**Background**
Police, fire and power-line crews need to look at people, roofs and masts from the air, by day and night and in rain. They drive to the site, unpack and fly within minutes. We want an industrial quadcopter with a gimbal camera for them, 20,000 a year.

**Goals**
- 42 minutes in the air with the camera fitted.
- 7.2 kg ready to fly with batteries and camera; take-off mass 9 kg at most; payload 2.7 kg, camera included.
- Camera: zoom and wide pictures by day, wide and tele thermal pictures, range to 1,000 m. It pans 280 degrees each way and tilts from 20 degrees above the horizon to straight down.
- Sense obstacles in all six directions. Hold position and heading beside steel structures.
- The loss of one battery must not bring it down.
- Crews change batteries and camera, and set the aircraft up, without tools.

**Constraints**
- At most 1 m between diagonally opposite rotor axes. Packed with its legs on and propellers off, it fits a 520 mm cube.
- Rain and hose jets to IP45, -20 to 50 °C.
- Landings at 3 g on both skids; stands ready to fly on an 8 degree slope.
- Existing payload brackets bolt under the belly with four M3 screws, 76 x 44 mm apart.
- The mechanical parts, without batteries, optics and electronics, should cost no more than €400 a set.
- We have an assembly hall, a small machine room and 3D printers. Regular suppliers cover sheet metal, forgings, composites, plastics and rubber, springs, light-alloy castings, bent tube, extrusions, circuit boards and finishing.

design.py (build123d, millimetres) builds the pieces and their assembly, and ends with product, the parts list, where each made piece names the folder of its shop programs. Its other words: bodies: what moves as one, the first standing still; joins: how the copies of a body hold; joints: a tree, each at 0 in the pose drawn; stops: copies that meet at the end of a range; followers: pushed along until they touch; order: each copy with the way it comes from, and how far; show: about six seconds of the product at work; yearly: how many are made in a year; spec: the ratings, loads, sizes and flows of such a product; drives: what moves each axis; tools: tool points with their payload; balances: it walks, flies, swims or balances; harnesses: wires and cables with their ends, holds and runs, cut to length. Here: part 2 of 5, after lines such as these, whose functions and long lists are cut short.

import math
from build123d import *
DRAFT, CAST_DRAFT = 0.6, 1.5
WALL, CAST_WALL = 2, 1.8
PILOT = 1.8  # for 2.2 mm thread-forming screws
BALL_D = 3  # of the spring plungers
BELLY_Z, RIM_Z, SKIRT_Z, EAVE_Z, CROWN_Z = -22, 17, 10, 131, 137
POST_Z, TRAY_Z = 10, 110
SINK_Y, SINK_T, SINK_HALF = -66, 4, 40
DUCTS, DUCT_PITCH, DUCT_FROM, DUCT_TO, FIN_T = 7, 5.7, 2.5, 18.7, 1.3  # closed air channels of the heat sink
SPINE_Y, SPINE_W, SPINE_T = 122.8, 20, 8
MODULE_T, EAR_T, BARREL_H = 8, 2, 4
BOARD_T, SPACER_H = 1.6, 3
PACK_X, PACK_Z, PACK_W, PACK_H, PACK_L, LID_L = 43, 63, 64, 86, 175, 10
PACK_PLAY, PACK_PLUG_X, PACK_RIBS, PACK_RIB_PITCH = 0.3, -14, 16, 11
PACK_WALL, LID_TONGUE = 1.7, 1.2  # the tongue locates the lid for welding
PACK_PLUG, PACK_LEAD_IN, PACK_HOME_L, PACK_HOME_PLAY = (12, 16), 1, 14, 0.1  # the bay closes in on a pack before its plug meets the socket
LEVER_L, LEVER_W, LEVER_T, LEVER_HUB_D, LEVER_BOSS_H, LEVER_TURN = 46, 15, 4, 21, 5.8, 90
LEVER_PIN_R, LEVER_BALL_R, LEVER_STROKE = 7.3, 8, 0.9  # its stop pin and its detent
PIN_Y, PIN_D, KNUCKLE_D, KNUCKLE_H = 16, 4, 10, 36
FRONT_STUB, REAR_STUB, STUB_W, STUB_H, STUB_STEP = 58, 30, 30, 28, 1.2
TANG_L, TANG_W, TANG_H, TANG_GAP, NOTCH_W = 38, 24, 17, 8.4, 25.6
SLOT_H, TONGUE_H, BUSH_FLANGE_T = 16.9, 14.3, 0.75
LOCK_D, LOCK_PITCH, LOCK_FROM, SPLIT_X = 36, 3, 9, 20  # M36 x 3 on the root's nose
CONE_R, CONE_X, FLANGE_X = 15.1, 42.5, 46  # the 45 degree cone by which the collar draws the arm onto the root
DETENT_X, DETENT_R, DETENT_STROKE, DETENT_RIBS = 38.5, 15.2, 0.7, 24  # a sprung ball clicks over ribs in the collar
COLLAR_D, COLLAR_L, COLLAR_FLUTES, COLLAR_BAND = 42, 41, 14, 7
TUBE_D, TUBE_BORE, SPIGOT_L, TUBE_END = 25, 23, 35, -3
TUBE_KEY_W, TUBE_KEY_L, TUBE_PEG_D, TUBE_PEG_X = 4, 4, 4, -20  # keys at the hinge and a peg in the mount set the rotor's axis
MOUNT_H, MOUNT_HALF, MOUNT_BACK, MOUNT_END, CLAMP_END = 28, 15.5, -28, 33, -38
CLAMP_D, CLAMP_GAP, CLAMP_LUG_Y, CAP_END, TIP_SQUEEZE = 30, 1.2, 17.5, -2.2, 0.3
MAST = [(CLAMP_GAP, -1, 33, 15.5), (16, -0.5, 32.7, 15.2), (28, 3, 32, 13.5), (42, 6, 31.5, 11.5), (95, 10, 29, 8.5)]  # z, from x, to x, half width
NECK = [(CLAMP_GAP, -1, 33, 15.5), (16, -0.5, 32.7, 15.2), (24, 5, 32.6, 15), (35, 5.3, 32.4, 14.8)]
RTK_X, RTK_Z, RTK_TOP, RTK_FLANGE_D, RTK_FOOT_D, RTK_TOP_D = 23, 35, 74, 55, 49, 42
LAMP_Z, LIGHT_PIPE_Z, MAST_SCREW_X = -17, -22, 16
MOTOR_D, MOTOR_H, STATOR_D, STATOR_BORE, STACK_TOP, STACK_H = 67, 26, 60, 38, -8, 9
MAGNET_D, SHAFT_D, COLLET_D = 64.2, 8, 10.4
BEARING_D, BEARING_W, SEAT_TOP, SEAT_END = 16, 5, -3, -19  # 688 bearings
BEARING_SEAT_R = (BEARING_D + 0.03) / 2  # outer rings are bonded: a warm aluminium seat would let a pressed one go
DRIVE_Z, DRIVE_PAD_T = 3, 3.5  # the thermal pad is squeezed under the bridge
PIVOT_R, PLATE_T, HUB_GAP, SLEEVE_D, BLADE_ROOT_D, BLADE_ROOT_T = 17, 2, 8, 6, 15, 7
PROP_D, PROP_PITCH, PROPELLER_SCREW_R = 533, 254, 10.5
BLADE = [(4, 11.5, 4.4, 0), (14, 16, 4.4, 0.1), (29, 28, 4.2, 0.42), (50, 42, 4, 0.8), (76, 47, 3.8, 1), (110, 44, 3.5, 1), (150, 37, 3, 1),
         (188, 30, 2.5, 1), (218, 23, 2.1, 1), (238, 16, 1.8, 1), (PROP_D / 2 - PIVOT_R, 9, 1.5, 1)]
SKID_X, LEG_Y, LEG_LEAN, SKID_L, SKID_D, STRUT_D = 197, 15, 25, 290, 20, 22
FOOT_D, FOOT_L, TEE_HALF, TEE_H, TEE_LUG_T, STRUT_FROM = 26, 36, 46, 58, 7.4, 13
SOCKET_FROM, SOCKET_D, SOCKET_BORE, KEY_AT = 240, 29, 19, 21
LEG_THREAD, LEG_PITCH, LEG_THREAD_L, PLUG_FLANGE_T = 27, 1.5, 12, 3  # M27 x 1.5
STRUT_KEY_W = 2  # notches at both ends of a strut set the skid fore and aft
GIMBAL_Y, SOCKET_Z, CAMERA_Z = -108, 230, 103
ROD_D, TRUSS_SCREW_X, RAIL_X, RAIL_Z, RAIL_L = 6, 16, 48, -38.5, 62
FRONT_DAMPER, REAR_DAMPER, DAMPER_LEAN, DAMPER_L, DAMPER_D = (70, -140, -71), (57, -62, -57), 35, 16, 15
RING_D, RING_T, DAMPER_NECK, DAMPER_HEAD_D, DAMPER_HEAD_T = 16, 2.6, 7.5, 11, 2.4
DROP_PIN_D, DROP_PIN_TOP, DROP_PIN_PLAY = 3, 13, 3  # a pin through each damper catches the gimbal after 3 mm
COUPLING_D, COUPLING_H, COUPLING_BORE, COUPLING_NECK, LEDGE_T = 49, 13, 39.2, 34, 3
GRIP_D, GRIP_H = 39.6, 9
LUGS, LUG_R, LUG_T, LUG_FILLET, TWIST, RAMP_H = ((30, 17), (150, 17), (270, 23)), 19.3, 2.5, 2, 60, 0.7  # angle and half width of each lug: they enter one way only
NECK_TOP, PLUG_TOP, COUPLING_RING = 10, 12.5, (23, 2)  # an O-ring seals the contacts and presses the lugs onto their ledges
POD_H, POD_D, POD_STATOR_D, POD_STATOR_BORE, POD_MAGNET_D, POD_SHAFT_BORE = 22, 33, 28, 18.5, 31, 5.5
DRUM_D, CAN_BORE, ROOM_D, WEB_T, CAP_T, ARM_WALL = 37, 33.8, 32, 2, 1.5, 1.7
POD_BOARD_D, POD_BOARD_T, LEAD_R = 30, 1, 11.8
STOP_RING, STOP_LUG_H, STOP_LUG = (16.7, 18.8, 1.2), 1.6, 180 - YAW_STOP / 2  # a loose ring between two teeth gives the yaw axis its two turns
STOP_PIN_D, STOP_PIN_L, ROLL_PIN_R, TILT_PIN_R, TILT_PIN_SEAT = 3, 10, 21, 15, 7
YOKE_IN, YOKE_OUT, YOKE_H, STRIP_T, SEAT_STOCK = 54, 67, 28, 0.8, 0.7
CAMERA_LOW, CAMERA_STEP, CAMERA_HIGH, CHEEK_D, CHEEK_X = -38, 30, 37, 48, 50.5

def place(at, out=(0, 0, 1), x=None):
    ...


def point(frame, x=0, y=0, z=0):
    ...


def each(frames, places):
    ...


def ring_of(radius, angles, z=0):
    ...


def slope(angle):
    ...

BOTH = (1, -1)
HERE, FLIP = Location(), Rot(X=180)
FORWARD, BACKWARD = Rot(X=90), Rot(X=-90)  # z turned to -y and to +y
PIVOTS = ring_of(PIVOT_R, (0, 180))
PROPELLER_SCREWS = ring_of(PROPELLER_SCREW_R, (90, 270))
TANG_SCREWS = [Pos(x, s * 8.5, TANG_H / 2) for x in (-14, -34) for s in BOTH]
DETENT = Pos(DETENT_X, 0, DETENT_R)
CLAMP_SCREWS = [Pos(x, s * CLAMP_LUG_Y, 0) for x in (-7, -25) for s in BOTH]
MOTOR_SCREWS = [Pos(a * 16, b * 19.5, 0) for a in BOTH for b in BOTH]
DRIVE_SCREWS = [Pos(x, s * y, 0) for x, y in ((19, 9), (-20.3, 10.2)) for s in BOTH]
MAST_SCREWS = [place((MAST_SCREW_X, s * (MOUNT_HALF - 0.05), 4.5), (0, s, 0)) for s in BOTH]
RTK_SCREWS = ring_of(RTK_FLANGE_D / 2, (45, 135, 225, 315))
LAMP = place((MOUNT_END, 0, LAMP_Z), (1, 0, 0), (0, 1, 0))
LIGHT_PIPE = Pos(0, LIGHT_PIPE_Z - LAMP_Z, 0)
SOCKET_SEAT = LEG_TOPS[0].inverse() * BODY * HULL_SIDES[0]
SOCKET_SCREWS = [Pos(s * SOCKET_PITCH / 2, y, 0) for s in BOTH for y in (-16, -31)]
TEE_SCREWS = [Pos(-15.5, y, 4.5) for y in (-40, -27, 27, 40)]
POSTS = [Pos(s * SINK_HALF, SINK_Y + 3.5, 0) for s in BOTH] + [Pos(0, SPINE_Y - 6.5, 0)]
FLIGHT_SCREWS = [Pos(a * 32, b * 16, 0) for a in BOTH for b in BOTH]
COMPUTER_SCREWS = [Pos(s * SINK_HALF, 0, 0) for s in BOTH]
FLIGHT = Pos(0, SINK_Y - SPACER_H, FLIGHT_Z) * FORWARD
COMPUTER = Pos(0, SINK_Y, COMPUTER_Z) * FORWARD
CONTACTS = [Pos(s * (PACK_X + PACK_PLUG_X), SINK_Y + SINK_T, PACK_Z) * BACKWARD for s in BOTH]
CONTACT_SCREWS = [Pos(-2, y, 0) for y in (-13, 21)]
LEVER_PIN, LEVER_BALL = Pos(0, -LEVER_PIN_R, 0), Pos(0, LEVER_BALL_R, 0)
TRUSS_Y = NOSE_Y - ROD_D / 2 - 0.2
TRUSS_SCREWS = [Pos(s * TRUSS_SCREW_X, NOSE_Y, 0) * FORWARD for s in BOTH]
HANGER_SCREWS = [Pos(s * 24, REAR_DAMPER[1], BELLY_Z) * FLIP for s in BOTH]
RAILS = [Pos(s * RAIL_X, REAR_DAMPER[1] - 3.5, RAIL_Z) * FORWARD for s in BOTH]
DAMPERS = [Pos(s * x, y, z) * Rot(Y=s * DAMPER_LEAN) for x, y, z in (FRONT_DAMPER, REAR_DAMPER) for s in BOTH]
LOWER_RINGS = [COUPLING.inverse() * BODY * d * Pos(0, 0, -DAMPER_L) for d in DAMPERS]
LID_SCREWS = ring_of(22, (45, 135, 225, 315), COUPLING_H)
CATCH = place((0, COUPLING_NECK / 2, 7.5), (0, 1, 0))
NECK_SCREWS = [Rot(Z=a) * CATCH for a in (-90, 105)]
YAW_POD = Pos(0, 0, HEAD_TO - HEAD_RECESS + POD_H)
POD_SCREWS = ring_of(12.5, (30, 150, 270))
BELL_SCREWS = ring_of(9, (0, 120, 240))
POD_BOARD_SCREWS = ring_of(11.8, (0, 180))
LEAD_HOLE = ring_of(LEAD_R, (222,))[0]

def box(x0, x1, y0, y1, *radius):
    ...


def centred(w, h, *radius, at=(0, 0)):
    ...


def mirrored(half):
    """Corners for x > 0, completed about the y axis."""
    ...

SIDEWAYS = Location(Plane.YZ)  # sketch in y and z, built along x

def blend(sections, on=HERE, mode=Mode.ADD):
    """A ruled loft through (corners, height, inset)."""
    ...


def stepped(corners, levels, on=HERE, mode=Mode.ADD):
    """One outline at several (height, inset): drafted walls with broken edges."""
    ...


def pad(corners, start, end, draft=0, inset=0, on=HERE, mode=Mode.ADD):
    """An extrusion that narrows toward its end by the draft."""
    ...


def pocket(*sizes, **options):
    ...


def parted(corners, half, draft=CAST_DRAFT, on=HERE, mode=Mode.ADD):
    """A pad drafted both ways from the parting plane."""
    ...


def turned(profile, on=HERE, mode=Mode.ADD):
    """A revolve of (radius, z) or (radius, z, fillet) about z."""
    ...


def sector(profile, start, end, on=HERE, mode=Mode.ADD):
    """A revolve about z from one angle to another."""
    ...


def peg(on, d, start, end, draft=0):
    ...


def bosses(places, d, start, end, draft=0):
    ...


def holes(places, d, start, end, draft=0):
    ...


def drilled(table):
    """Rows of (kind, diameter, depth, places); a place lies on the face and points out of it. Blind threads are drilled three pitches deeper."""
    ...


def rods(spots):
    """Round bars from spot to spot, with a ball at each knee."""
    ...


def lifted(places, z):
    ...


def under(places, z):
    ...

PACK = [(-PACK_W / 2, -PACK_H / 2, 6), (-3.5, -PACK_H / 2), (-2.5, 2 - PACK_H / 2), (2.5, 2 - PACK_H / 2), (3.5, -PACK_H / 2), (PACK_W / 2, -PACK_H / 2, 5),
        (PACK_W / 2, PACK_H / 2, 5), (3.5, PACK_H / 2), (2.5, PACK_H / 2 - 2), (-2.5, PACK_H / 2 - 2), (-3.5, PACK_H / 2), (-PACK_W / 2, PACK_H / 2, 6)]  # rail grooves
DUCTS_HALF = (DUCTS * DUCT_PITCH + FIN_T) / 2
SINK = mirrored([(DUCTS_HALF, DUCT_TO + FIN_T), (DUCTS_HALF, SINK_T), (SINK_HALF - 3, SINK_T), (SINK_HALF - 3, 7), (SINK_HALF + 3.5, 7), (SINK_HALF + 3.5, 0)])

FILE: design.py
SINK_DUCTS = [box(x + FIN_T, x + DUCT_PITCH, DUCT_FROM, DUCT_TO) for k in range(DUCTS) for x in [k * DUCT_PITCH - DUCTS_HALF]]
SINK_AT = Pos(0, SINK_Y, 0)
SINK_HOLES = [(kind, d, depth, each([SINK_AT.inverse()], places)) for kind, d, depth, places in (
    ("blind thread", 3, 9, lifted(POSTS[:2], TRAY_Z) + under(POSTS[:2], POST_Z)),
    ("thread", 2, 4.5, lifted(each([FLIGHT], FLIGHT_SCREWS), -SPACER_H) + each(CONTACTS, CONTACT_SCREWS)),
    ("thread", 2, 7.5, each([COMPUTER], COMPUTER_SCREWS)))]


def make_heat_sink():
    """Hollow extrusion, and the column that the tower's boards hang on"""
    with BuildPart() as sink:
        pad(SINK, POST_Z, TRAY_Z)
        for duct in SINK_DUCTS:
            pocket(duct, POST_Z, TRAY_Z)
        drilled(SINK_HOLES)
    return sink.part


SPINE_AT = Pos(0, SPINE_Y, 0)
SPINE_FACE = Pos(0, SPINE_W / 2, PACK_Z) * BACKWARD
SPINE_HOLES = [("blind thread", 3, 9, each([SPINE_AT.inverse()], lifted(POSTS[2:], TRAY_Z) + under(POSTS[2:], POST_Z)) + [SPINE_FACE]),
               ("reamed", STOP_PIN_D, SPINE_W + 0.5, [SPINE_FACE * LEVER_PIN]), ("thread", 5, SPINE_W + 0.5, [SPINE_FACE * LEVER_BALL]),
               ("plain", 12, SPINE_T + 0.5, [Pos(SPINE_T / 2, 0, z) * SIDEWAYS for z in (29, 44, 86)])]


def make_spine_post():
    """Carries the tray's rear end and the battery lever"""
    with BuildPart() as post:
        pad(centred(SPINE_T, SPINE_W), POST_Z, TRAY_Z)
        drilled(SPINE_HOLES)
    return post.part


PACK_SIDE = place((PACK_W / 2, 0, 0), (1, 0, slope(DRAFT)), (0, 1, 0))


def make_battery_case():
    with BuildPart() as case:
        pad(PACK, LID_L, PACK_L, DRAFT, LID_L * slope(DRAFT))
        field = pad(box(-35, 35, 26, PACK_L - 6), -0.5, 2, 10, on=PACK_SIDE, mode=Mode.PRIVATE)
        ribs = [pad(centred(130, 2), -0.3, 1.9, 8, on=PACK_SIDE * Pos(0, 15 + PACK_RIB_PITCH * k, 0) * Rot(Z=40), mode=Mode.PRIVATE) for k in range(PACK_RIBS)]
        add([rib & field for rib in ribs])
        pocket(PACK, LID_L - 1, PACK_L - WALL, DRAFT, PACK_WALL)
        pocket(PACK, LID_L - 1, LID_L + LID_TONGUE + 0.1, 1, 1.1)
        pocket(centred(*PACK_PLUG, 2, at=(PACK_PLUG_X, 0)), PACK_L - 3, PACK_L + 1, inset=-0.1)
    return case.part


def make_battery_lid():
    """Welded on; the dish is the finger grip"""
    grip = centred(16, 50, 5, at=(14, 0))
    with BuildPart() as lid:
        stepped(PACK, [(LID_L, 0.1), (1.5, 0.25), (0, 1.7)])
        pad(PACK, LID_L, LID_L + LID_TONGUE, 1, 1.15)
        pocket(PACK, LID_L + 2, WALL, 1, WALL)
        pad(grip, 1, LID_L - 1, 3, -WALL)
        pocket(grip, -1, LID_L - 1 - WALL, 3)
    return lid.part


def make_cell_pack():
    with BuildPart() as cells:
        pad(centred(55, 73, 4), LID_L + 1, PACK_L - WALL)
        stepped(centred(*PACK_PLUG, 2, at=(PACK_PLUG_X, 0)), [(PACK_L - WALL, 0), (PACK_L + 10, 0), (PACK_L + 12, PACK_LEAD_IN)])
    return cells.part


def make_battery_contact():
    with BuildPart() as block:
        pad(centred(15, 20, 2), 0, 19)
        pad(box(-6, 2, -16, 24, 2), 0, EAR_T)
        stepped(centred(*PACK_PLUG, 2), [(9, -0.25), (17.4, -0.25), (19, -PACK_LEAD_IN)], mode=Mode.SUBTRACT)
        holes(CONTACT_SCREWS, 2.4, -1, 4)
    return block.part


def make_battery_lever():
    """A quarter turn lays it across both packs. A pin in its groove ends the turn, and a sprung ball drops in at each end"""
    play = 0.1
    short = math.degrees(play / LEVER_PIN_R)
    ends, dimple = (270 - LEVER_TURN + short, 270 - short), BALL_D / math.sqrt(2) - BALL_D / 2 + LEVER_STROKE - play
    with BuildPart() as lever:
        stepped(centred(LEVER_L, LEVER_W, 7), [(0, 0), (LEVER_T - 1, 0.1), (LEVER_T, 1)])
        bosses([HERE], LEVER_HUB_D, 0, LEVER_T, DRAFT)
        bosses([HERE], 8.5, 0, LEVER_BOSS_H, 2)
        for s in BOTH:
            stepped(box(s * 7, s * (LEVER_L / 2 - 1.5), -1.6, 1.6, 1.4), [(LEVER_T - 1, 0), (LEVER_T + 4.5, 0.2), (LEVER_T + 5, 0.7)])
        sector(box(LEVER_PIN_R - STOP_PIN_D / 2 - play, LEVER_PIN_R + STOP_PIN_D / 2 + play, -1, 2.5), *ends, mode=Mode.SUBTRACT)
        holes(ring_of(LEVER_PIN_R, ends), STOP_PIN_D + 2 * play, -1, 2.5)
        for on in ring_of(LEVER_BALL_R, (90, 90 - LEVER_TURN)):
            turned([(0, 0), (dimple, 0), (dimple - 1, 1), (0, 1)], on, Mode.SUBTRACT)
        holes([HERE], 4.2, -1, LEVER_BOSS_H + 1)
    return lever.part


# ---- Arms
def stub_section(w, h, r):
    lean = h / 2 * slope(CAST_DRAFT)
    return mirrored([(w / 2 - lean, -h / 2, r), (w / 2, 0), (w / 2 - lean, h / 2, r)])


def root_holes(stub):
    return [("plain", 3.4, TANG_H + 0.5, each([Pos(-stub, 0, 0)], TANG_SCREWS)), ("reamed", PIN_D, KNUCKLE_H + 0.5, [Pos(0, PIN_Y, KNUCKLE_H / 2)])]


def root_core(stub, grow=0):
    """Levels of the cable way inside a root."""
    return [(SPLIT_X + 1, -grow - 0.4), (ROOT_END_T - stub - grow, (stub - ROOT_END_T) * slope(0.7) - grow)]


ROOT_BORE, ROOT_SLOT = centred(23, 21.4, 7), box(5, 25, -SLOT_H / 2, SLOT_H / 2)
ROOT_EYE, ROOT_END_T, HARNESS_BORE, TIE_X = centred(TANG_GAP - 0.4, 15, 3.5), 3, 5.4, -24
ROOT_FLANGE, ROOT_GASKET, ROOT_GASKET_T, GASKET_SEAT, TURNING_STOCK = centred(33, 28.5, 6), centred(TANG_W, TANG_H, 0.5), 3, 1.2, 0.4


def make_front_root(cast=False, stub=FRONT_STUB):
    """Forked tang, hollow stub, knuckle, and the slotted nose that the collar is screwed onto."""
    thread, relief, face = LOCK_D / 2 + TURNING_STOCK * cast, LOCK_D / 2 - 2.1, SPLIT_X + TURNING_STOCK * cast
    with BuildPart() as root:
        stepped(stub_section(STUB_W, STUB_H, 8), [(-stub - 1, 0), (-24, 0), (-23, STUB_STEP), (6, STUB_STEP)], SIDEWAYS)
        if stub == REAR_STUB:  # this flange presses the gasket onto the tub
            add(pad(stub_section(33.4, 29, 6), -stub - 1, 5 - stub, on=SIDEWAYS, mode=Mode.PRIVATE) & parted(box(-stub - 5, 3.6 - stub, -30, 30), 20, 1, mode=Mode.PRIVATE))
        parted(box(GASKET_SEAT * (stub == REAR_STUB) - stub, 20, -30, 30), 20, 1, mode=Mode.INTERSECT)
        parted(box(-21, -2, -15.6, -12, 1), 7.5)
        turned([(0, 5), (14.9, 5), (relief, 6), (relief, LOCK_FROM - 1), (thread, LOCK_FROM + 1), (thread, SPLIT_X - 1.8), (thread - 1.8, face), (0, face)], SIDEWAYS)
        turned([(0, -KNUCKLE_H / 2), (KNUCKLE_D / 2 - 0.5, -KNUCKLE_H / 2, 1), (KNUCKLE_D / 2 - 0.1, 0), (KNUCKLE_D / 2 - 0.5, KNUCKLE_H / 2, 1), (0, KNUCKLE_H / 2)], Pos(0, PIN_Y, 0))
        parted([(-8, 3, 1.5), (4.5, 3, 1.5), (4, PIN_Y), (-4, PIN_Y)], 14)  # webs to the knuckle
        for s in BOTH:
            parted(box(-stub - TANG_L, 2 - stub, s * TANG_GAP / 2, s * TANG_W / 2, 1), TANG_H / 2)
        for s in BOTH:
            pocket(centred(5.6, TANG_W + 4, at=(TIE_X - stub, 0)), s * (TANG_H / 2 + 0.2), s * (TANG_H / 2 - 1.4), 30)  # a cable tie passes under the bridge
            if stub == FRONT_STUB:
                pocket(centred(5, 7, 1, at=(9 - stub, 2)), s * (STUB_H / 2 + 0.1), s * (STUB_H / 2 - 1), 10)
        stepped(ROOT_BORE, root_core(stub), SIDEWAYS, Mode.SUBTRACT)
        pocket(ROOT_EYE, -stub - 1, ROOT_END_T + 1 - stub, on=SIDEWAYS)
        pocket(ROOT_SLOT, -6.5, SPLIT_X + 1, -DRAFT, on=SIDEWAYS)
        if not cast:
            drilled(root_holes(stub))
    return root.part


def make_rear_root(cast=False):
    return make_front_root(cast, REAR_STUB)


def make_root_gasket():
    with BuildPart() as gasket:
        pad(ROOT_FLANGE, 0, ROOT_GASKET_T)
        pocket(ROOT_GASKET, -1, ROOT_GASKET_T + 1)
    return gasket.part


def make_root_grommet():
    """Keeps the arm's harness off the casting, and rain that enters at the hinge out of the tub"""
    with BuildPart() as grommet:
        stepped(ROOT_EYE, [(0, -0.25), (0.8 - ROOT_END_T, -0.2), (-ROOT_END_T, 0.2)])
        pad(ROOT_EYE, 0, 1.5, 5, -2)
        turned([(0, -ROOT_END_T), (HARNESS_BORE / 2 + 0.5, -ROOT_END_T), (HARNESS_BORE / 2, 0), (HARNESS_BORE / 2 + 0.8, 1.5), (0, 1.5)], mode=Mode.SUBTRACT)
    return grommet.part


HINGE_END_HOLES = [("reamed", 5.5, TONGUE_H + 0.5, [Pos(0, PIN_Y, TONGUE_H / 2)]), ("reamed", 4, 7.5, [DETENT * Pos(0, 0, -0.5)])]


def make_hinge_end(cast=False):
    """Bonded into the tube. The collar pulls on its cone, and so clamps its face to the root's"""
    spigot, end, tube = TUBE_BORE / 2 - 0.05, FLANGE_X + SPIGOT_L, TUBE_D / 2
    with BuildPart() as hinge:
        turned([(9, SPLIT_X), (15.8, SPLIT_X), (15.8, SPLIT_X + 2.2), (11.5, SPLIT_X + 3.5), (10.8, SPLIT_X + 5), (11.2, CONE_X - 3), (CONE_R, CONE_X - 1), (CONE_R, CONE_X), (tube, CONE_X + CONE_R - tube),
                (tube, FLANGE_X), (spigot, FLANGE_X), (spigot - 0.33, end - 1), (spigot - 0.7, end), (9.8, end), (9.2, FLANGE_X), (8.5, SPLIT_X + 3)], SIDEWAYS)
        parted([(SPLIT_X + 2, 9.1), (SPLIT_X + 2, 14), (8.1, 14), (1, 19.8), (-2, 12.6), (4, 9.1)], TONGUE_H / 2 - 0.2)
        turned([(0, -TONGUE_H / 2), (4.75, -TONGUE_H / 2), (4.9, 0), (4.75, TONGUE_H / 2), (0, TONGUE_H / 2)], Pos(0, PIN_Y, 0))
        bosses([DETENT], 7, -0.5, -5.4, -3)
        for s in BOTH:
            pad(box(s * (spigot - 1), s * (tube - 0.2), -TUBE_KEY_W / 2, TUBE_KEY_W / 2), FLANGE_X - 0.2, FLANGE_X + TUBE_KEY_L - 1.2, on=SIDEWAYS)
        if not cast:
            drilled(HINGE_END_HOLES)
    return hinge.part


COLLAR_THREAD, COLLAR_BORE = SPLIT_X - LOCK_FROM + 1.5 * LOCK_PITCH - 0.5, 32


def make_lock_collar(cast=False):
    """A union nut, free of the root after four turns."""
    r, bore, tail, seat = COLLAR_D / 2, COLLAR_BORE / 2, TUBE_D / 2 + 0.2, CONE_X + CONE_R - LOCK_FROM
    thread = [(bore + 0.3, 0)] if cast else [(bore + 0.16, COLLAR_THREAD), (LOCK_D / 2, COLLAR_THREAD), (LOCK_D / 2, 0)]
    with BuildPart() as collar:
        turned([(r - 1, 0), (r, 2), (r - 0.4, 32), (16, COLLAR_L), (tail + 0.1, COLLAR_L), (tail, seat - tail), (bore, seat - bore), *thread])
        ribs = ring_of(bore + 0.5, [360 * (k + 0.5) / DETENT_RIBS for k in range(DETENT_RIBS)])
        bosses(ribs, 2.1, seat - bore + 1, COLLAR_THREAD + 0.5, DRAFT)
        flutes = ring_of(r, [360 * (k + 0.5) / COLLAR_FLUTES for k in range(COLLAR_FLUTES)])
        add([pad(box(-1.2, 3, -2, 2, 0.8), COLLAR_BAND, COLLAR_L, -0.7, on=on, mode=Mode.PRIVATE) for on in flutes], mode=Mode.SUBTRACT)
    return collar.part


def make_tube(d, bore, length):
    with BuildPart() as tube:
        with BuildSketch():
            Circle(d / 2)
            Circle(bore / 2, mode=Mode.SUBTRACT)
        extrude(amount=length)
    return tube.part


def make_arm_tube(reach, skew):
    """Notched for the hinge end's keys, and drilled for the mount's peg."""
    with BuildPart() as tube:
        add(make_tube(TUBE_D, TUBE_BORE, reach + TUBE_END - FLANGE_X))
        pocket(centred(TUBE_D + 2, TUBE_KEY_W + 0.06), -1, TUBE_KEY_L, on=Rot(Z=skew))
        holes([Pos(0, 0, reach + TUBE_PEG_X - FLANGE_X) * FORWARD], TUBE_PEG_D, 0, TUBE_D)
    return tube.part


def tip_plan(x0, x1, half, back=3):
    return [(x0, -half, back), (x1 - 0.58 * half, -half, 4), (x1, -0.42 * half, 4), (x1, 0.42 * half, 4), (x1 - 0.58 * half, half, 4), (x0, half, back)]


def lug(on, d, inner):
    """A round-ended lug from the screw's place in to |y| = inner."""
    x, y, _ = on.position
    s = math.copysign(1, y)
    return [(x - d / 2 - 0.3, s * inner), (x + d / 2 + 0.3, s * inner), (x + d / 2, y + s * d / 2, d / 2 - 0.3), (x - d / 2, y + s * d / 2, d / 2 - 0.3)]


MOUNT = tip_plan(MOUNT_BACK, MOUNT_END, MOUNT_HALF)
MOUNT_HOLES = [("thread", 3, 11.5, CLAMP_SCREWS), ("plain", 3.4, 4, under(MOTOR_SCREWS, -MOUNT_H)), ("thread", 2, 4.5, lifted(MAST_SCREWS, -2)), ("plain", 5, 3, [LAMP * LIGHT_PIPE])]


def make_motor_mount(cast=False):
    """Cradles the tube, and houses the drive board on top of the motor."""
    with BuildPart() as mount:
        pad(MOUNT, 0, -MOUNT_H)
        for on in CLAMP_SCREWS[2:]:
            pad(lug(on, 8, 6), 0, -11.1, 2, -0.2)
        pocket(MOUNT, -MOUNT_H - 1, 1, CAST_DRAFT, 1.5)
        cradle = peg(SIDEWAYS, CLAMP_D, CLAMP_END, TUBE_END + 1)
        add(cradle & pad(box(-50, 0, -20, 20), 0, -20, mode=Mode.PRIVATE))
        for s in BOTH:
            pad([(-1, -0.5), (22, -0.5), (22, -22), (17, -22), (8, -4), (-1, -4)], s * (MOUNT_HALF - 0.3), s * (MOUNT_HALF + 0.5), 30, on=FORWARD)
            stepped(box(MAST_SCREW_X - 3.5, MAST_SCREW_X + 3.5, s * 9.6, s * 13.3, 1), [(-4, 0.2), (0, 0), (8, 0.2)])
            pad(box(MAST_SCREW_X - 3, MAST_SCREW_X + 3, s * 12, s * 14.5), 0, -3.5)
        for on in CLAMP_SCREWS:
            pad(lug(on, 8, 13.2), 0, -11, 2)
        for on in MOTOR_SCREWS:
            pad(lug(on, 7.4, 14.8), -MOUNT_H, 3.5 - MOUNT_H, 2)
        holes([SIDEWAYS], TUBE_D, CLAMP_END - 1, TUBE_END + 1.5)
        turned([(0, -1), (TUBE_PEG_D / 2 - 0.03, -1), (TUBE_PEG_D / 2 - 0.03, 1.2), (TUBE_PEG_D / 2 - 0.6, 1.8), (0, 1.8)], Pos(TUBE_PEG_X, 0, -TUBE_D / 2))
        if not cast:
            drilled(MOUNT_HOLES)
    return mount.part


CLAMP_HOLES = [("plain", 3.4, 4, lifted(CLAMP_SCREWS, 4))]


def make_clamp_cap(cast=False):
    with BuildPart() as cap:
        pad(mirrored([(15.2, CLAMP_GAP), (14.7, 15.4, 13)]), CLAMP_END - 1, 0, on=SIDEWAYS)
        for on in CLAMP_SCREWS:
            pad(lug(on, 9.8, 8), CLAMP_GAP, 13, CAST_DRAFT)
        pad(box(CLAMP_END, CAP_END, -25, 25), 0, 20, 1, mode=Mode.INTERSECT)
        holes(CLAMP_SCREWS, 5.9, 4, 14, -2)
        holes([SIDEWAYS], TUBE_D, CLAMP_END - 1, 0)
        if not cast:
            drilled(CLAMP_HOLES)
    return cap.part


def tip_sections(rows, inset=0, below=0, above=0):
    """Loft sections of a mast or neck, or of the room in it."""
    ends = [-below] + [0] * (len(rows) - 2) + [above]
    return [(tip_plan(x0, x1, half, 3 if x0 > 0 else 1.2), z + more, inset) for (z, x0, x1, half), more in zip(rows, ends)]


CABLE_ARCH = mirrored([(9, -1), (8, 10, 5)])


def make_tip_gasket():
    """Lies on the mount's rim under clamp cap and mast, and stands in the seam between them"""
    with BuildPart() as gasket:
        pad(tip_plan(CLAMP_END, MOUNT_END, MOUNT_HALF, 0.5), 0, CLAMP_GAP + TIP_SQUEEZE)
        pocket(tip_plan(TUBE_END + 1.5, MOUNT_END, MOUNT_HALF, 2), -1, 2, inset=1.8)
        pocket(box(CLAMP_END - 1, 1, -TUBE_D / 2, TUBE_D / 2), -1, 2)
        cap, mast = CAP_END - TIP_SQUEEZE / 2, MAST[0][1] + TIP_SQUEEZE / 2
        seam = pad([(cap, 0), (mast, 0), (mast + 0.55, 16), (cap - 0.3, 16)], -20, 20, on=FORWARD, mode=Mode.PRIVATE)
        add(seam & pad(mirrored([(15, 0), (14.5, 15.2, 13)]), -3, 1, on=SIDEWAYS, mode=Mode.PRIVATE))
        pocket(CABLE_ARCH, -3, 1, on=SIDEWAYS)
    return gasket.part


def make_mast():
    with BuildPart() as mast:
        blend(tip_sections(MAST, above=-1) + tip_sections(MAST, 1)[-1:])
        blend(tip_sections(MAST, WALL, 1, -WALL), mode=Mode.SUBTRACT)
        pocket(CABLE_ARCH, -2, 2.5, on=SIDEWAYS)
        holes(MAST_SCREWS, 2.4, 1, -3)
    return mast.part


def make_rtk_base():
    dish = Pos(RTK_X, 0, RTK_Z)
    with BuildPart() as base:
        blend(tip_sections(NECK, above=-1))
        turned([(0, 0), (RTK_FLANGE_D / 2, 0), (RTK_FLANGE_D / 2 - 0.1, -2.4, 1), (0, -3.4)], dish)
        for on in RTK_SCREWS[:2]:  # a bar under each pair of screws
            x, y, _ = on.position
            pad(centred(5.4, 2 * y + 5.4, 2.6, at=(x, 0)), 0, -4.4, 1, on=dish)
        turned([(21, -0.5), (22.3, -0.5), (22.2, 1.5), (21.1, 1.5)], dish)
        blend(tip_sections(NECK, WALL, 1, 2), mode=Mode.SUBTRACT)
        pocket(CABLE_ARCH, -2, 2.5, on=SIDEWAYS)
        holes(each([dish], RTK_SCREWS), PILOT, 1, -6)
        holes(MAST_SCREWS, 2.4, 1, -3)
    return base.part


def make_rtk_cap():
    high, foot, top = RTK_TOP - RTK_Z, RTK_FOOT_D / 2, RTK_TOP_D / 2
    with BuildPart() as cap:
        turned([(foot - WALL, 0), (RTK_FLANGE_D / 2, 0), (RTK_FLANGE_D / 2 - 0.1, 1.8), (foot, 1.9), (top, high, 2.5), (0, high), (0, high - WALL), (top - WALL + 0.2, high - WALL, 1)])
        bosses(RTK_SCREWS, 5.4, 0, WALL, 1)
        holes(RTK_SCREWS, 2.5, -1, 3)
    return cap.part


def make_lamp_lens():
    with BuildPart() as lens:
        stepped(centred(11, 18, 5), [(0, 0), (1.5, 0.3), (2.8, 2)])
        bosses([LIGHT_PIPE], 4.9, 0, -2.5)
    return lens.part


def make_link_antenna():
    with BuildPart() as antenna:
        turned([(0, 0), (2.5, 0), (2.5, 65), (5, 66), (5, 68), (0, 68)])
    return antenna.part


def make_rtk_antenna():
    with BuildPart() as antenna:
        turned([(0, 0), (20.5, 0), (20.5, 2), (16, 2), (16, 28, 2), (0, 28)])
    return antenna.part


# ---- Rotors
MOTOR_BASE_HOLES = [("thread", 3, 5, MOTOR_SCREWS), ("thread", 2, 6, lifted(DRIVE_SCREWS, DRIVE_Z))]
LEAD_SLOT_X = -23.6


def make_motor_base(cast=False):
    """Spoked disc with the bearing tube and the ring that carries the stator."""
    r, seat, bore, low = MOTOR_D / 2, STATOR_BORE / 2 - 0.02, BEARING_SEAT_R, STACK_TOP - STACK_H
    carrier = [(seat + 0.5, low)] if cast else [(seat + 0.8, STACK_TOP), (seat, STACK_TOP), (seat, low + 0.4), (seat - 0.4, low)]
    tube = [(bore - 1.8, SEAT_END)] if cast else [(bore + 0.4, SEAT_END), (bore, SEAT_END + 0.4), (bore, SEAT_TOP), (bore - 0.95, SEAT_TOP)]
    with BuildPart() as base:
        turned([(bore - 1.05, 0), (r - 0.2, 0, 1), (r, -4), (r - 1.7, -4), (r - 1.9, -2), (seat + 1, -2), *carrier, (seat - 1.5, low), (seat - 2, -2), (bore + 2.4, -2), (bore + 1.8, SEAT_END), *tube])
        sector([(r - 2.6, -0.5), (r - 0.9, -0.5), (r - 1.3, 0.8), (r - 2.4, 0.8)], 24, 336)  # raised rim
        bosses(MOTOR_SCREWS, 7, -1, -4.5, 3)
        bosses(DRIVE_SCREWS, 4.6, DRIVE_Z, -1, -3)
        for a in BOTH:
            for b in BOTH:
                pocket([(a * 1.5, b * 21, 1), (a * 11, b * 21, 1), (a * 13, b * 27.5, 1), (a * 1.5, b * 30.5, 1)], 1, -3)
        pocket(centred(4.4, 11, 2, at=(LEAD_SLOT_X, 0)), 1, -3)
        if not cast:
            drilled(MOTOR_BASE_HOLES)
    return base.part


BELL_HOLES = [("thread", 3, 6.5, under(PROPELLER_SCREWS, -MOTOR_H))]
BELL_TOP, MAGNET_TOP, MAGNET_H = -4.6, STACK_TOP + 1, STACK_H + 2


def make_motor_bell(cast=False):
    r, seat, ledge, hub = MOTOR_D / 2, MAGNET_D / 2 + 0.02, MAGNET_TOP - MAGNET_H, SEAT_END - 1
    wall = [(seat - 0.4, BELL_TOP)] if cast else [(seat + 0.3, BELL_TOP), (seat, BELL_TOP - 0.3), (seat, ledge), (seat - 0.75, ledge)]
    with BuildPart() as bell:
        turned([(0, -MOTOR_H), (r - 0.3, -MOTOR_H, 1.5), (r, BELL_TOP), *wall, (seat - 0.9, 2 - MOTOR_H), (7, 2 - MOTOR_H), (6.7, hub), (0, hub)])
        pad(centred(6.6, 2 * PROPELLER_SCREW_R + 6.6, 3.2), 1 - MOTOR_H, hub, 3)
        holes(PIVOTS, 9, -MOTOR_H - 1, 3 - MOTOR_H)  # room for the pivots' nuts
        holes(ring_of(22.5, (45, 90, 135, 225, 270, 315)), 12, -MOTOR_H - 1, 3 - MOTOR_H)  # cooling holes
        if not cast:
            holes([HERE], SHAFT_D, -MOTOR_H - 1, 0)
            drilled(BELL_HOLES)
    return bell.part


SHAFT_END = -MOTOR_H - 2 * PLATE_T - HUB_GAP - 0.5
JOURNAL_R, PRESS_R = SHAFT_D / 2 + 0.002, SHAFT_D / 2 + 0.015  # ISO 286 k5 in the bearings
ROTOR_SHAFT = [(JOURNAL_R - 0.4, SEAT_TOP - 0.1), (JOURNAL_R, SEAT_TOP - 0.5), (JOURNAL_R, SEAT_END), (COLLET_D / 2, SEAT_END), (COLLET_D / 2, SEAT_END - 1),
               (PRESS_R, SEAT_END - 1), (PRESS_R, SHAFT_END + 0.6), (PRESS_R - 0.4, SHAFT_END)]
ROTOR_SHAFT_HOLES = [("blind thread", 4, 8.5, [Pos(0, 0, SEAT_TOP - 0.1)])]

def make_rotor_shaft():
    with BuildPart() as shaft:
        turned([(0, SEAT_TOP - 0.1), *ROTOR_SHAFT, (0, SHAFT_END)])
        drilled(ROTOR_SHAFT_HOLES)
    return shaft.part


def make_stator(d, bore, top, high, slots, turns):
    """Wound lamination stack; turns is the height of the end windings."""
    with BuildPart() as stator:
        turned([(bore / 2, top), (bore / 2 + 1.6, top), (bore / 2 + 1.6, top + turns), (d / 2 - 1, top + turns), (d / 2 - 1, top), (d / 2, top), (d / 2, top - high), (d / 2 - 1, top - high),
                (d / 2 - 1, top - high - turns), (bore / 2 + 1.6, top - high - turns), (bore / 2 + 1.6, top - high), (bore / 2, top - high)])
        with Locations((0, 0, top - high / 2)), PolarLocations(d / 2, slots, 180 / slots):
            Box(d - bore - 5, 0.8, high + 2 * turns + 1, mode=Mode.SUBTRACT)
    return stator.part


HUB_PLATE = [(24.5, -6, 6), (24.5, 6, 6), (0, 16.5, 10), (-24.5, 6, 6), (-24.5, -6, 6), (0, -16.5, 10)]
HUB_STRAP = centred(49, 13.6, 6)
STRAP_HOLES = [(SHAFT_D + 0.1, 0, 0)] + [(4.1, *point(on)[:2]) for on in PIVOTS]
HUB_HOLES = STRAP_HOLES + [(3.2, *point(on)[:2]) for on in PROPELLER_SCREWS]


def make_flat(corners, pierced, t):
    """A stamped plate with holes (d, x, y)."""
    with BuildPart() as plate:
        pad(corners, 0, t)
        for d, x, y in pierced:
            holes([Pos(x, y, 0)], d, -1, t + 1)
    return plate.part


def make_hub_plate():
    """With the strap, the pivots and two blades it makes a propeller that is balanced, and changed, as one."""
    return make_flat(HUB_PLATE, HUB_HOLES, PLATE_T)


def make_hub_strap():
    return make_flat(HUB_STRAP, STRAP_HOLES, PLATE_T)


def blade_spot(station, along, across, hand):
    """A point of a blade's section: along the chord from the leading edge (0 to 1), and across it in mm."""
    x, chord, _, share = station
    angle = share * math.atan(PROP_PITCH / (2 * math.pi * (x + PIVOT_R)))
    ahead = (0.5 - 0.08 * share - along) * chord
    return Vector(x, hand * (ahead * math.cos(angle) - across * math.sin(angle)), ahead * math.sin(angle) + across * math.cos(angle))


def make_ccw_blade():
    turns = [math.pi / 2 + k * math.pi / 8 for k in range(16)]
    sections = []
    for station in BLADE:
        thick, camber = station[2], 0.25 * station[3]
        spots = [blade_spot(station, (1 - math.cos(t)) / 2, thick * math.sin(t) * (0.48 + 0.07 * math.cos(t) + camber * math.sin(t)), 1) for t in turns]
        sections.append(Face(Wire([Edge.make_spline(spots, periodic=True, parameters=list(range(17)))])))
    with BuildPart() as blade:
        loft(sections)
        turned([(0, -BLADE_ROOT_T / 2), (BLADE_ROOT_D / 2 - 0.1, -BLADE_ROOT_T / 2), (BLADE_ROOT_D / 2, 0.2), (BLADE_ROOT_D / 2 - 0.1, BLADE_ROOT_T / 2), (0, BLADE_ROOT_T / 2)], Rot(Z=180))
        holes([HERE], SLEEVE_D + 0.2, -5, 5)
    return blade.part


def make_cw_blade():
    with BuildPart() as blade:
        add(make_ccw_blade())
        mirror(about=Plane.XZ, mode=Mode.REPLACE)
    return blade.part


# ---- Legs
SOCKET_FLANGE_T = 3
LEG_SOCKET_HOLES = [("plain", 3.4, SOCKET_FLANGE_T + 0.5, under(each([SOCKET_SEAT], SOCKET_SCREWS), 0)), ("reamed", PIN_D, SOCKET_D + 0.5, [Pos(0, SOCKET_D / 2, KEY_AT) * BACKWARD])]


def make_leg_socket(cast=False):
    thread, bore = LEG_THREAD / 2 + 0.4 * cast, SOCKET_BORE / 2
    mouth = [(bore - 0.3, 0)] if cast else [(bore + 0.5, 0), (bore, 0.5), (bore, 26), (bore - 0.75, 26)]
    with BuildPart() as socket:
        turned([(thread - 1, 0), (thread, 1), (thread, LEG_THREAD_L - 1), (12.2, LEG_THREAD_L + 0.3), (12.2, 15.5), (SOCKET_D / 2, 17), (SOCKET_D / 2, 68, 14), (0, 68), (0, 43), (bore - 1, 42.5), *mouth[::-1]])
        pocket(centred(80, 160), 0, -40, on=SOCKET_SEAT)
        roof = pad(mirrored([(25, -1), (25, SOCKET_FLANGE_T - 0.1), (1, SOCKET_FLANGE_T + 0.2)]), 0, 40, on=SOCKET_SEAT * FORWARD, mode=Mode.PRIVATE)
        add(roof & pad(mirrored([(1, -35.8), (23.5, -35.4, 4), (23.5, -11.6, 4), (1, -11.2)]), 0, SOCKET_FLANGE_T + 1, on=SOCKET_SEAT, mode=Mode.PRIVATE))
        pocket(box(-9.5, 9.5, 47, 61, 5), -20, 7, 2, on=SIDEWAYS)  # cored out from the seat
        if not cast:
            drilled(LEG_SOCKET_HOLES)
    return socket.part


LEG_PLUG_BORE = 15
LEG_PLUG = [(SOCKET_BORE / 2 - 0.65, 24), (SOCKET_BORE / 2 - 0.05, 23), (SOCKET_BORE / 2 - 0.05, 0), (12.5, 0), (12.5, -PLUG_FLANGE_T), (9.9, -PLUG_FLANGE_T), (9.9, -32), (9.4, -33)]
KEY_SLOT_W, KEY_SLOT_FLOOR = PIN_D + 0.1, KEY_AT - 2.5
STRUT_PIN = place((STRUT_D / 2 - 0.1, 0, -PLUG_FLANGE_T - 2.5), (1, 0, 0))
LEG_PLUG_HOLES = [("reamed", STRUT_KEY_W, 3, [STRUT_PIN * Pos(0, 0, -1)])]


def make_leg_plug():
    """Bonded into the strut; its slot takes the socket's cross pin"""
    with BuildPart() as plug:
        turned([(LEG_PLUG_BORE / 2, 24), *LEG_PLUG, (LEG_PLUG_BORE / 2, -33)])
        pocket(centred(KEY_SLOT_W, 30), KEY_SLOT_FLOOR, 25)
        drilled(LEG_PLUG_HOLES)
    return plug.part


def make_strut():
    length = SOCKET_FROM - PLUG_FLANGE_T - STRUT_FROM
    with BuildPart() as strut:
        add(make_tube(STRUT_D, STRUT_D - 2, length))
        for end in (0, length):
            pocket(centred(4, STRUT_KEY_W + 0.1, at=(STRUT_D / 2, 0)), end - TUBE_KEY_L, end + TUBE_KEY_L)
    return strut.part


LEG_COLLAR_TOP = 14


def make_leg_collar(cast=False):
    mouth = LEG_THREAD / 2 + 0.5
    bore = [(LEG_THREAD / 2 - 1.2, -PLUG_FLANGE_T), (LEG_THREAD / 2 - 1, LEG_COLLAR_TOP - 3)] if cast else [(LEG_THREAD / 2, -PLUG_FLANGE_T), (LEG_THREAD / 2, LEG_COLLAR_TOP - 1)]
    with BuildPart() as collar:
        turned([*bore, (mouth, LEG_COLLAR_TOP), (16.3, LEG_COLLAR_TOP), (16, -5), (13.2, -12), (STRUT_D / 2 + 0.3, -12), (STRUT_D / 2 + 0.2, -PLUG_FLANGE_T)])
        add([pad(box(-0.6, 3, -1.5, 1.5, 0.5), 15, -11, -0.9, on=on, mode=Mode.PRIVATE) for on in ring_of(16.3, range(15, 360, 30))], mode=Mode.SUBTRACT)
    return collar.part


TEE_HOLES = [("plain", SKID_D, 2 * TEE_HALF + 0.5, [Pos(0, TEE_HALF, 0) * BACKWARD]), ("plain", 3.2, TEE_LUG_T + 0.5, TEE_SCREWS)]


def make_tee(cast=False):
    """The strut is bonded in; the slit ends clamp the skid."""
    with BuildPart() as tee:
        turned([(0, -TEE_HALF), (12.2, -TEE_HALF), (12.6, -16), (12.6, 16), (12.2, TEE_HALF), (0, TEE_HALF)], FORWARD)
        turned([(0, 0), (11.5, 0), (13.8, STRUT_FROM), (13.8, TEE_H - 1), (13, TEE_H), (0, TEE_H)])
        for on in TEE_SCREWS:
            pad(centred(8, TEE_LUG_T, 1, at=(on.position.Y, on.position.Z - TEE_LUG_T / 2)), -10.5, -19.5, DRAFT, on=SIDEWAYS)
        holes([HERE], STRUT_D + 0.1, STRUT_FROM, TEE_H + 1, -0.5)
        holes([HERE], STRUT_D - 4, STRUT_FROM + 1, 0, 1)
        pad(centred(3, STRUT_KEY_W, at=(STRUT_D / 2, 0)), STRUT_FROM - 0.2, STRUT_FROM + TUBE_KEY_L - 1.2)
        holes([FORWARD, BACKWARD], SKID_D - 1.2, 0, TEE_HALF + 1, -0.55)
        for s in BOTH:
            pocket(box(s * 19, s * 50, -0.5, 0.5), -8, -21, -1, on=SIDEWAYS)
        if not cast:
            drilled(TEE_HOLES)
    return tee.part


def make_foot():
    with BuildPart() as foot:
        turned([(0, 0), (FOOT_D / 2, 0, 3), (FOOT_D / 2, FOOT_L - 8), (FOOT_D / 2 - 1.3, FOOT_L), (SKID_D / 2 + 0.4, FOOT_L), (SKID_D / 2 - 0.25, FOOT_L - 1), (SKID_D / 2 - 0.25, 3), (0, 3)])
    return foot.part


# ---- Gimbal mount
def damper_rings(places):
    """Thickest on the parting line."""
    roof = [(-9, 0.2 - RING_T / 2), (0, -RING_T / 2), (9, 0.2 - RING_T / 2), (9, RING_T / 2 - 0.2), (0, RING_T / 2), (-9, RING_T / 2 - 0.2)]
    add([pad(roof, -9, 9, on=on * SIDEWAYS, mode=Mode.PRIVATE) & peg(on, RING_D, -RING_T, RING_T) for on in places])


def barrels(places, d, start, end):
    """Bosses that are drafted both ways from their middle."""
    for on in places:
        turned([(0, start), (d / 2 - 0.12, start), (d / 2, (start + end) / 2), (d / 2 - 0.12, end), (0, end)], on)


def ring_holes(places):
    return "plain", DAMPER_NECK, RING_T + 0.5, under(places, -RING_T / 2)


FRONT_TRUSS_LINE = [(0, TRUSS_Y, 0), (22.5, TRUSS_Y, 0), (26, TRUSS_Y, -5), (62, FRONT_DAMPER[1], -62), (63, FRONT_DAMPER[1], -64.3)]
FRONT_TRUSS_HOLES = [ring_holes(DAMPERS[:2]), ("plain", 3.4, 5, under(TRUSS_SCREWS, 0)), ("plain", 3.4, 8.5, under(RAILS, RAIL_L))]


def make_front_truss(cast=False):
    bar = point(RAILS[0], z=RAIL_L + 4)
    with BuildPart() as truss:
        for s in BOTH:
            rods([(s * x, y, z) for x, y, z in FRONT_TRUSS_LINE])
        bosses([place((0, bar[1], bar[2]), (1, 0, 0))], ROD_D - 0.4, -RAIL_X + 2, RAIL_X - 2)
        barrels(TRUSS_SCREWS, 9, 0, 7)
        barrels(RAILS, 8, RAIL_L, RAIL_L + 8)
        damper_rings(DAMPERS[:2])
        holes(TRUSS_SCREWS, 6, 3.6, 8, -3)
        if not cast:
            drilled(FRONT_TRUSS_HOLES)
    return truss.part


REAR_TRUSS_HOLES = [ring_holes(DAMPERS[2:]), ("plain", 3.4, 4.5, under(HANGER_SCREWS, 0)), ("plain", 3.4, 7.5, RAILS)]


def make_rear_truss(cast=False):
    y = REAR_DAMPER[1]
    with BuildPart() as truss:
        parted(box(-51, 51, BELLY_Z - 4, BELLY_Z, 1), 4, 1, Pos(0, y, 0) * FORWARD)
        for s in BOTH:
            rods([(s * 46.5, y, BELLY_Z - 2), (s * 49.8, y, -50.2)])
        barrels(RAILS, 8, -7, 0)
        damper_rings(DAMPERS[2:])
        if not cast:
            drilled(REAR_TRUSS_HOLES)
    return truss.part


DAMPER_TOP, DAMPER_END = RING_T / 2 + DAMPER_HEAD_T, -RING_T / 2 - DAMPER_HEAD_T - DAMPER_L


def make_damper():
    neck, t, head = DAMPER_NECK / 2, RING_T / 2, DAMPER_HEAD_D / 2
    half = [(neck, DAMPER_TOP), (head, t + 1.2), (head, t), (neck, t), (neck, -t), (head, -t), (DAMPER_D / 2, -t - 3, 4)]
    with BuildPart() as damper:
        turned([(DROP_PIN_D / 2 - 0.1, DAMPER_TOP), *half, *[(c[0], -DAMPER_L - c[1], *c[2:]) for c in reversed(half)], (2.2, DAMPER_END), (2.1, -t), (DROP_PIN_D / 2 - 0.1, 0)])
    return damper.part


def make_drop_pin():
    r, head = DROP_PIN_D / 2, DAMPER_END - DROP_PIN_PLAY
    with BuildPart() as pin:
        turned([(0, DROP_PIN_TOP), (r, DROP_PIN_TOP - 0.1, 0.8), (r, head, 0.6), (5, head - 0.1), (5, head - 1.6, 0.8), (0, head - 1.8)])
    return pin.part


def plate_line(ring, knee):
    """The middle of a pair of the damper plate's arms in x and z, from the centre out."""
    return [(knee, LEDGE_T / 2)] + [tuple(point(ring, x)[::2]) for x in (-RING_D / 2 - 0.6, RING_D)]


PLATE_LINES = [plate_line(LOWER_RINGS[0], 36), plate_line(LOWER_RINGS[2], 31)]
DAMPER_PLATE_HOLES = [ring_holes(LOWER_RINGS), ("blind thread", 2, 5.5, LID_SCREWS), ("thread", 6, 6, [CATCH * Pos(0, 0, (COUPLING_D - COUPLING_NECK) / 2)])]
LUG_END_R = COUPLING_NECK / 2 + LUG_FILLET + 0.02


def make_damper_plate(cast=False):
    """The gimbal's twist socket, with four arms down to the dampers."""
    with BuildPart() as plate:
        turned([(0, 0), (COUPLING_D / 2 - 0.5, 0), (COUPLING_D / 2, LEDGE_T / 2 + 1), (COUPLING_D / 2 - 0.3, COUPLING_H), (0, COUPLING_H)])
        for ring, line in zip(LOWER_RINGS[::2], PLATE_LINES):
            x, y, _ = ring.position
            below = mirrored(line + [(line[-1][0], -60)])
            sheet = pad(below, -70, 70, inset=-RING_T / 2, on=FORWARD, mode=Mode.PRIVATE) - pad(below, -71, 71, inset=RING_T / 2, on=FORWARD, mode=Mode.PRIVATE)
            t = math.copysign(1, y)
            arm = [(20, t * 6), (x - 7.5, y - t * 9), (x + 7, y - t * 8, 6), (x + 7, y + t * 8, 6), (x - 6, y + t * 8, 4), (x - 10, y - t), (14, t * 15)]
            add([sheet & pad([(s * c[0], *c[1:]) for c in arm], 5, -45, 1, -0.3, mode=Mode.PRIVATE) for s in BOTH])
        holes([HERE], COUPLING_BORE, LEDGE_T, COUPLING_H + 1, -2)
        for (angle, half), (_, following) in zip(LUGS, LUGS[1:] + LUGS[:1]):  # for each lug an entry, a ramp, and a block that ends the twist and bars the wrong way
            entry, high = angle - TWIST, LEDGE_T + LUG_T
            bosses(ring_of(LUG_END_R, (angle + half,)), 2 * LUG_FILLET, LEDGE_T - 1, high)
            sector(box(LUG_END_R - 1.5, LUG_END_R + 1.5, LEDGE_T - 1, high), angle + half, entry + 120 - following - 0.5)
            sector(box(COUPLING_NECK / 2 - 1, LUG_R + 0.2, -1, LEDGE_T + 0.1), entry - half, entry + half, mode=Mode.SUBTRACT)
            ramp = pad([(-1, LEDGE_T - RAMP_H), (0, LEDGE_T - RAMP_H), (4, LEDGE_T), (4, high), (-1, high)], 15, 21, on=Rot(Z=entry + half) * SIDEWAYS, mode=Mode.PRIVATE)
            add(ramp & peg(HERE, 2 * LUG_R + 0.4, 0, high), mode=Mode.SUBTRACT)
        turned([(0, 0), (COUPLING_NECK / 2 + 0.7, 0), (COUPLING_NECK / 2 + 0.1, 0.6), (COUPLING_NECK / 2 + 0.1, LEDGE_T), (COUPLING_NECK / 2 + 0.4, COUPLING_H), (0, COUPLING_H)], mode=Mode.SUBTRACT)
        if not cast:
            drilled(DAMPER_PLATE_HOLES)
    return plate.part


def make_socket_lid():
    with BuildPart() as lid:
        turned([(8.05, 0), (COUPLING_D / 2 + 0.3, 0), (COUPLING_D / 2 + 0.2, WALL), (8.05, WALL)])
        holes(lifted(LID_SCREWS, -COUPLING_H), 2.4, -1, 3)
    return lid.part


def make_spring_contacts():
    with BuildPart() as block:
        turned([(0, -0.5), (8, -0.5), (8, WALL), (11, WALL), (11, WALL + 1.5), (4, WALL + 2.5), (0, WALL + 2.5)])
    return block.part


def make_contact_disc():
    with BuildPart() as disc:
        turned([(0, 0), (10, 0), (10, -1), (8, -1), (8, -3), (0, -3)])
    return disc.part


YAW_ROOM_R = POD_BOARD_D / 2 + 0.4
RING_GROOVE_Z = COUPLING_H - 0.82 * COUPLING_RING[1]
CONTACT_LID_HOLES = [("plain", 2.1, 2, lifted(NECK_SCREWS, YAW_ROOM_R - COUPLING_NECK / 2))]


def make_contact_lid(cast=False):
    """Goes straight onto the yaw housing once its lead is plugged in. Its bevel pushes the socket's pin aside"""
    neck, spigot, groove = COUPLING_NECK / 2, YAW_ROOM_R - 0.1, COUPLING_RING[0] / 2
    with BuildPart() as lid:
        turned([(8.05, NECK_TOP - 0.3), (spigot - 1.7, NECK_TOP - 0.3), (spigot - 1.6, NECK_TOP - 4.8), (spigot - 0.1, NECK_TOP - 4.8), (spigot, NECK_TOP), (neck, NECK_TOP), (neck, NECK_TOP + 0.3),
                (neck - 2.1, PLUG_TOP), (10.05, PLUG_TOP), (10.05, PLUG_TOP - 1), (8.05, PLUG_TOP - 1)])
        turned(box(groove, groove + 1.25 * COUPLING_RING[1], RING_GROOVE_Z, COUPLING_H), mode=Mode.SUBTRACT)
        if not cast:
            drilled(CONTACT_LID_HOLES)
    return lid.part


# ---- Gimbal
def web_holes(pod):
    """In the wall that carries a motor: its screws, the board's screws, the way for its leads."""
    face = pod * Pos(0, 0, WEB_T)
    return [("plain", 2.4, WEB_T + 0.3, each([face], POD_SCREWS)), ("thread", 2, WEB_T + 0.3, each([face], POD_BOARD_SCREWS)), ("plain", 3.5, WEB_T + 0.3, [face * LEAD_HOLE])]


def bell_holes(pod):
    """In the wall that a motor turns: the bell's screws, and the pilot for its shaft."""
    face = pod * Pos(0, 0, -POD_H - WEB_T)
    return [("plain", 2.4, WEB_T + 0.3, under(each([face], BELL_SCREWS), 0)), ("plain", SHAFT_D + 0.1, WEB_T + 0.3, [face * FLIP])]


CAN_MOUTH, WEB_BORE = 0.6 - POD_H, 15
YAW_FACE = CAMERA_Z + YAW_POD.position.Z - SOCKET_Z  # the yaw housing has the socket's origin
YAW_FLOOR = YAW_FACE - POD_H
YAW_MOUTH, TOOTH_END = YAW_FLOOR + 2 * STOP_LUG_H + STOP_RING[2] + 0.2, YAW_FLOOR + STOP_LUG_H + STOP_RING[2] + 0.2
YAW_CAN = [(DRUM_D / 2, TOOTH_END), (DRUM_D / 2, -GRIP_H), (GRIP_D / 2 - 0.5, -GRIP_H), (GRIP_D / 2, 0.5 - GRIP_H), (GRIP_D / 2, -0.3)]
YAW_NECK = [(COUPLING_NECK / 2, NECK_TOP), (COUPLING_NECK / 2, LEDGE_T + LUG_T), (LUG_R - 0.5, LEDGE_T + LUG_T), (LUG_R, LEDGE_T + LUG_T - 0.5), (LUG_R, LEDGE_T)]
LUG_GAPS = [(angle + half, angle + 120 - following) for (angle, half), (_, following) in zip(LUGS, LUGS[1:] + LUGS[:1])]
YAW_HOUSING_HOLES = web_holes(Pos(0, 0, YAW_FACE)) + [("reamed", 3, 2, [CATCH]), ("thread", 2, 2, NECK_SCREWS)]


def make_yaw_housing():
    """The yaw motor's can with the tooth of its stop, the ring that the hand twists, and the neck with its three lugs."""
    with BuildPart() as housing:
        turned([(CAN_BORE / 2, TOOTH_END), *YAW_CAN, (COUPLING_NECK / 2, YAW_CAN[-1][1]), (COUPLING_NECK / 2, LEDGE_T), *YAW_NECK[::-1], (YAW_ROOM_R, NECK_TOP),
                (YAW_ROOM_R, YAW_FACE + WEB_T), (WEB_BORE / 2, YAW_FACE + WEB_T), (WEB_BORE / 2, YAW_FACE), (CAN_BORE / 2, YAW_FACE)])
        for gap in LUG_GAPS:
            sector(box(LUG_END_R - LUG_FILLET + 0.01, LUG_R + 1, LEDGE_T - 1, NECK_TOP), *gap, mode=Mode.SUBTRACT)
            holes(ring_of(LUG_END_R, gap), 2 * LUG_FILLET, LEDGE_T - 1, NECK_TOP)
        sector(box(CAN_BORE / 2 - 1, DRUM_D, TOOTH_END - 1, YAW_MOUTH), 90 + STOP_LUG / 2, 450 - STOP_LUG / 2, mode=Mode.SUBTRACT)
        drilled(YAW_HOUSING_HOLES)
    return housing.part


def make_yaw_stop_ring():
    """Lies loose round the yaw motor's bell. The arm's tooth drives its lower lug until the upper one meets the housing's"""
    inner, outer, t = STOP_RING
    with BuildPart() as ring:
        turned(box(inner, outer, 0, t))
        pocket(box(-10, 10, -outer - 1, 0.6 - outer), -1, t + 1)  # a flat for the gate
        sector(box(inner + 0.1, outer - 0.7, 0.2 - STOP_LUG_H, t + STOP_LUG_H - 0.1), 270 - STOP_LUG / 2, 270 + STOP_LUG / 2)
    return ring.part


CAN_FLANGE = YOKE_IN - POD_H - CHEEK_X
PITCH_CAN = [(DRUM_D / 2 - 0.6, WEB_T), (DRUM_D / 2 - 0.1, WEB_T - 0.5), (DRUM_D / 2 - 0.1, CAN_FLANGE), (CHEEK_D / 2, CAN_FLANGE), (CHEEK_D / 2, CAN_FLANGE - 1.4)]
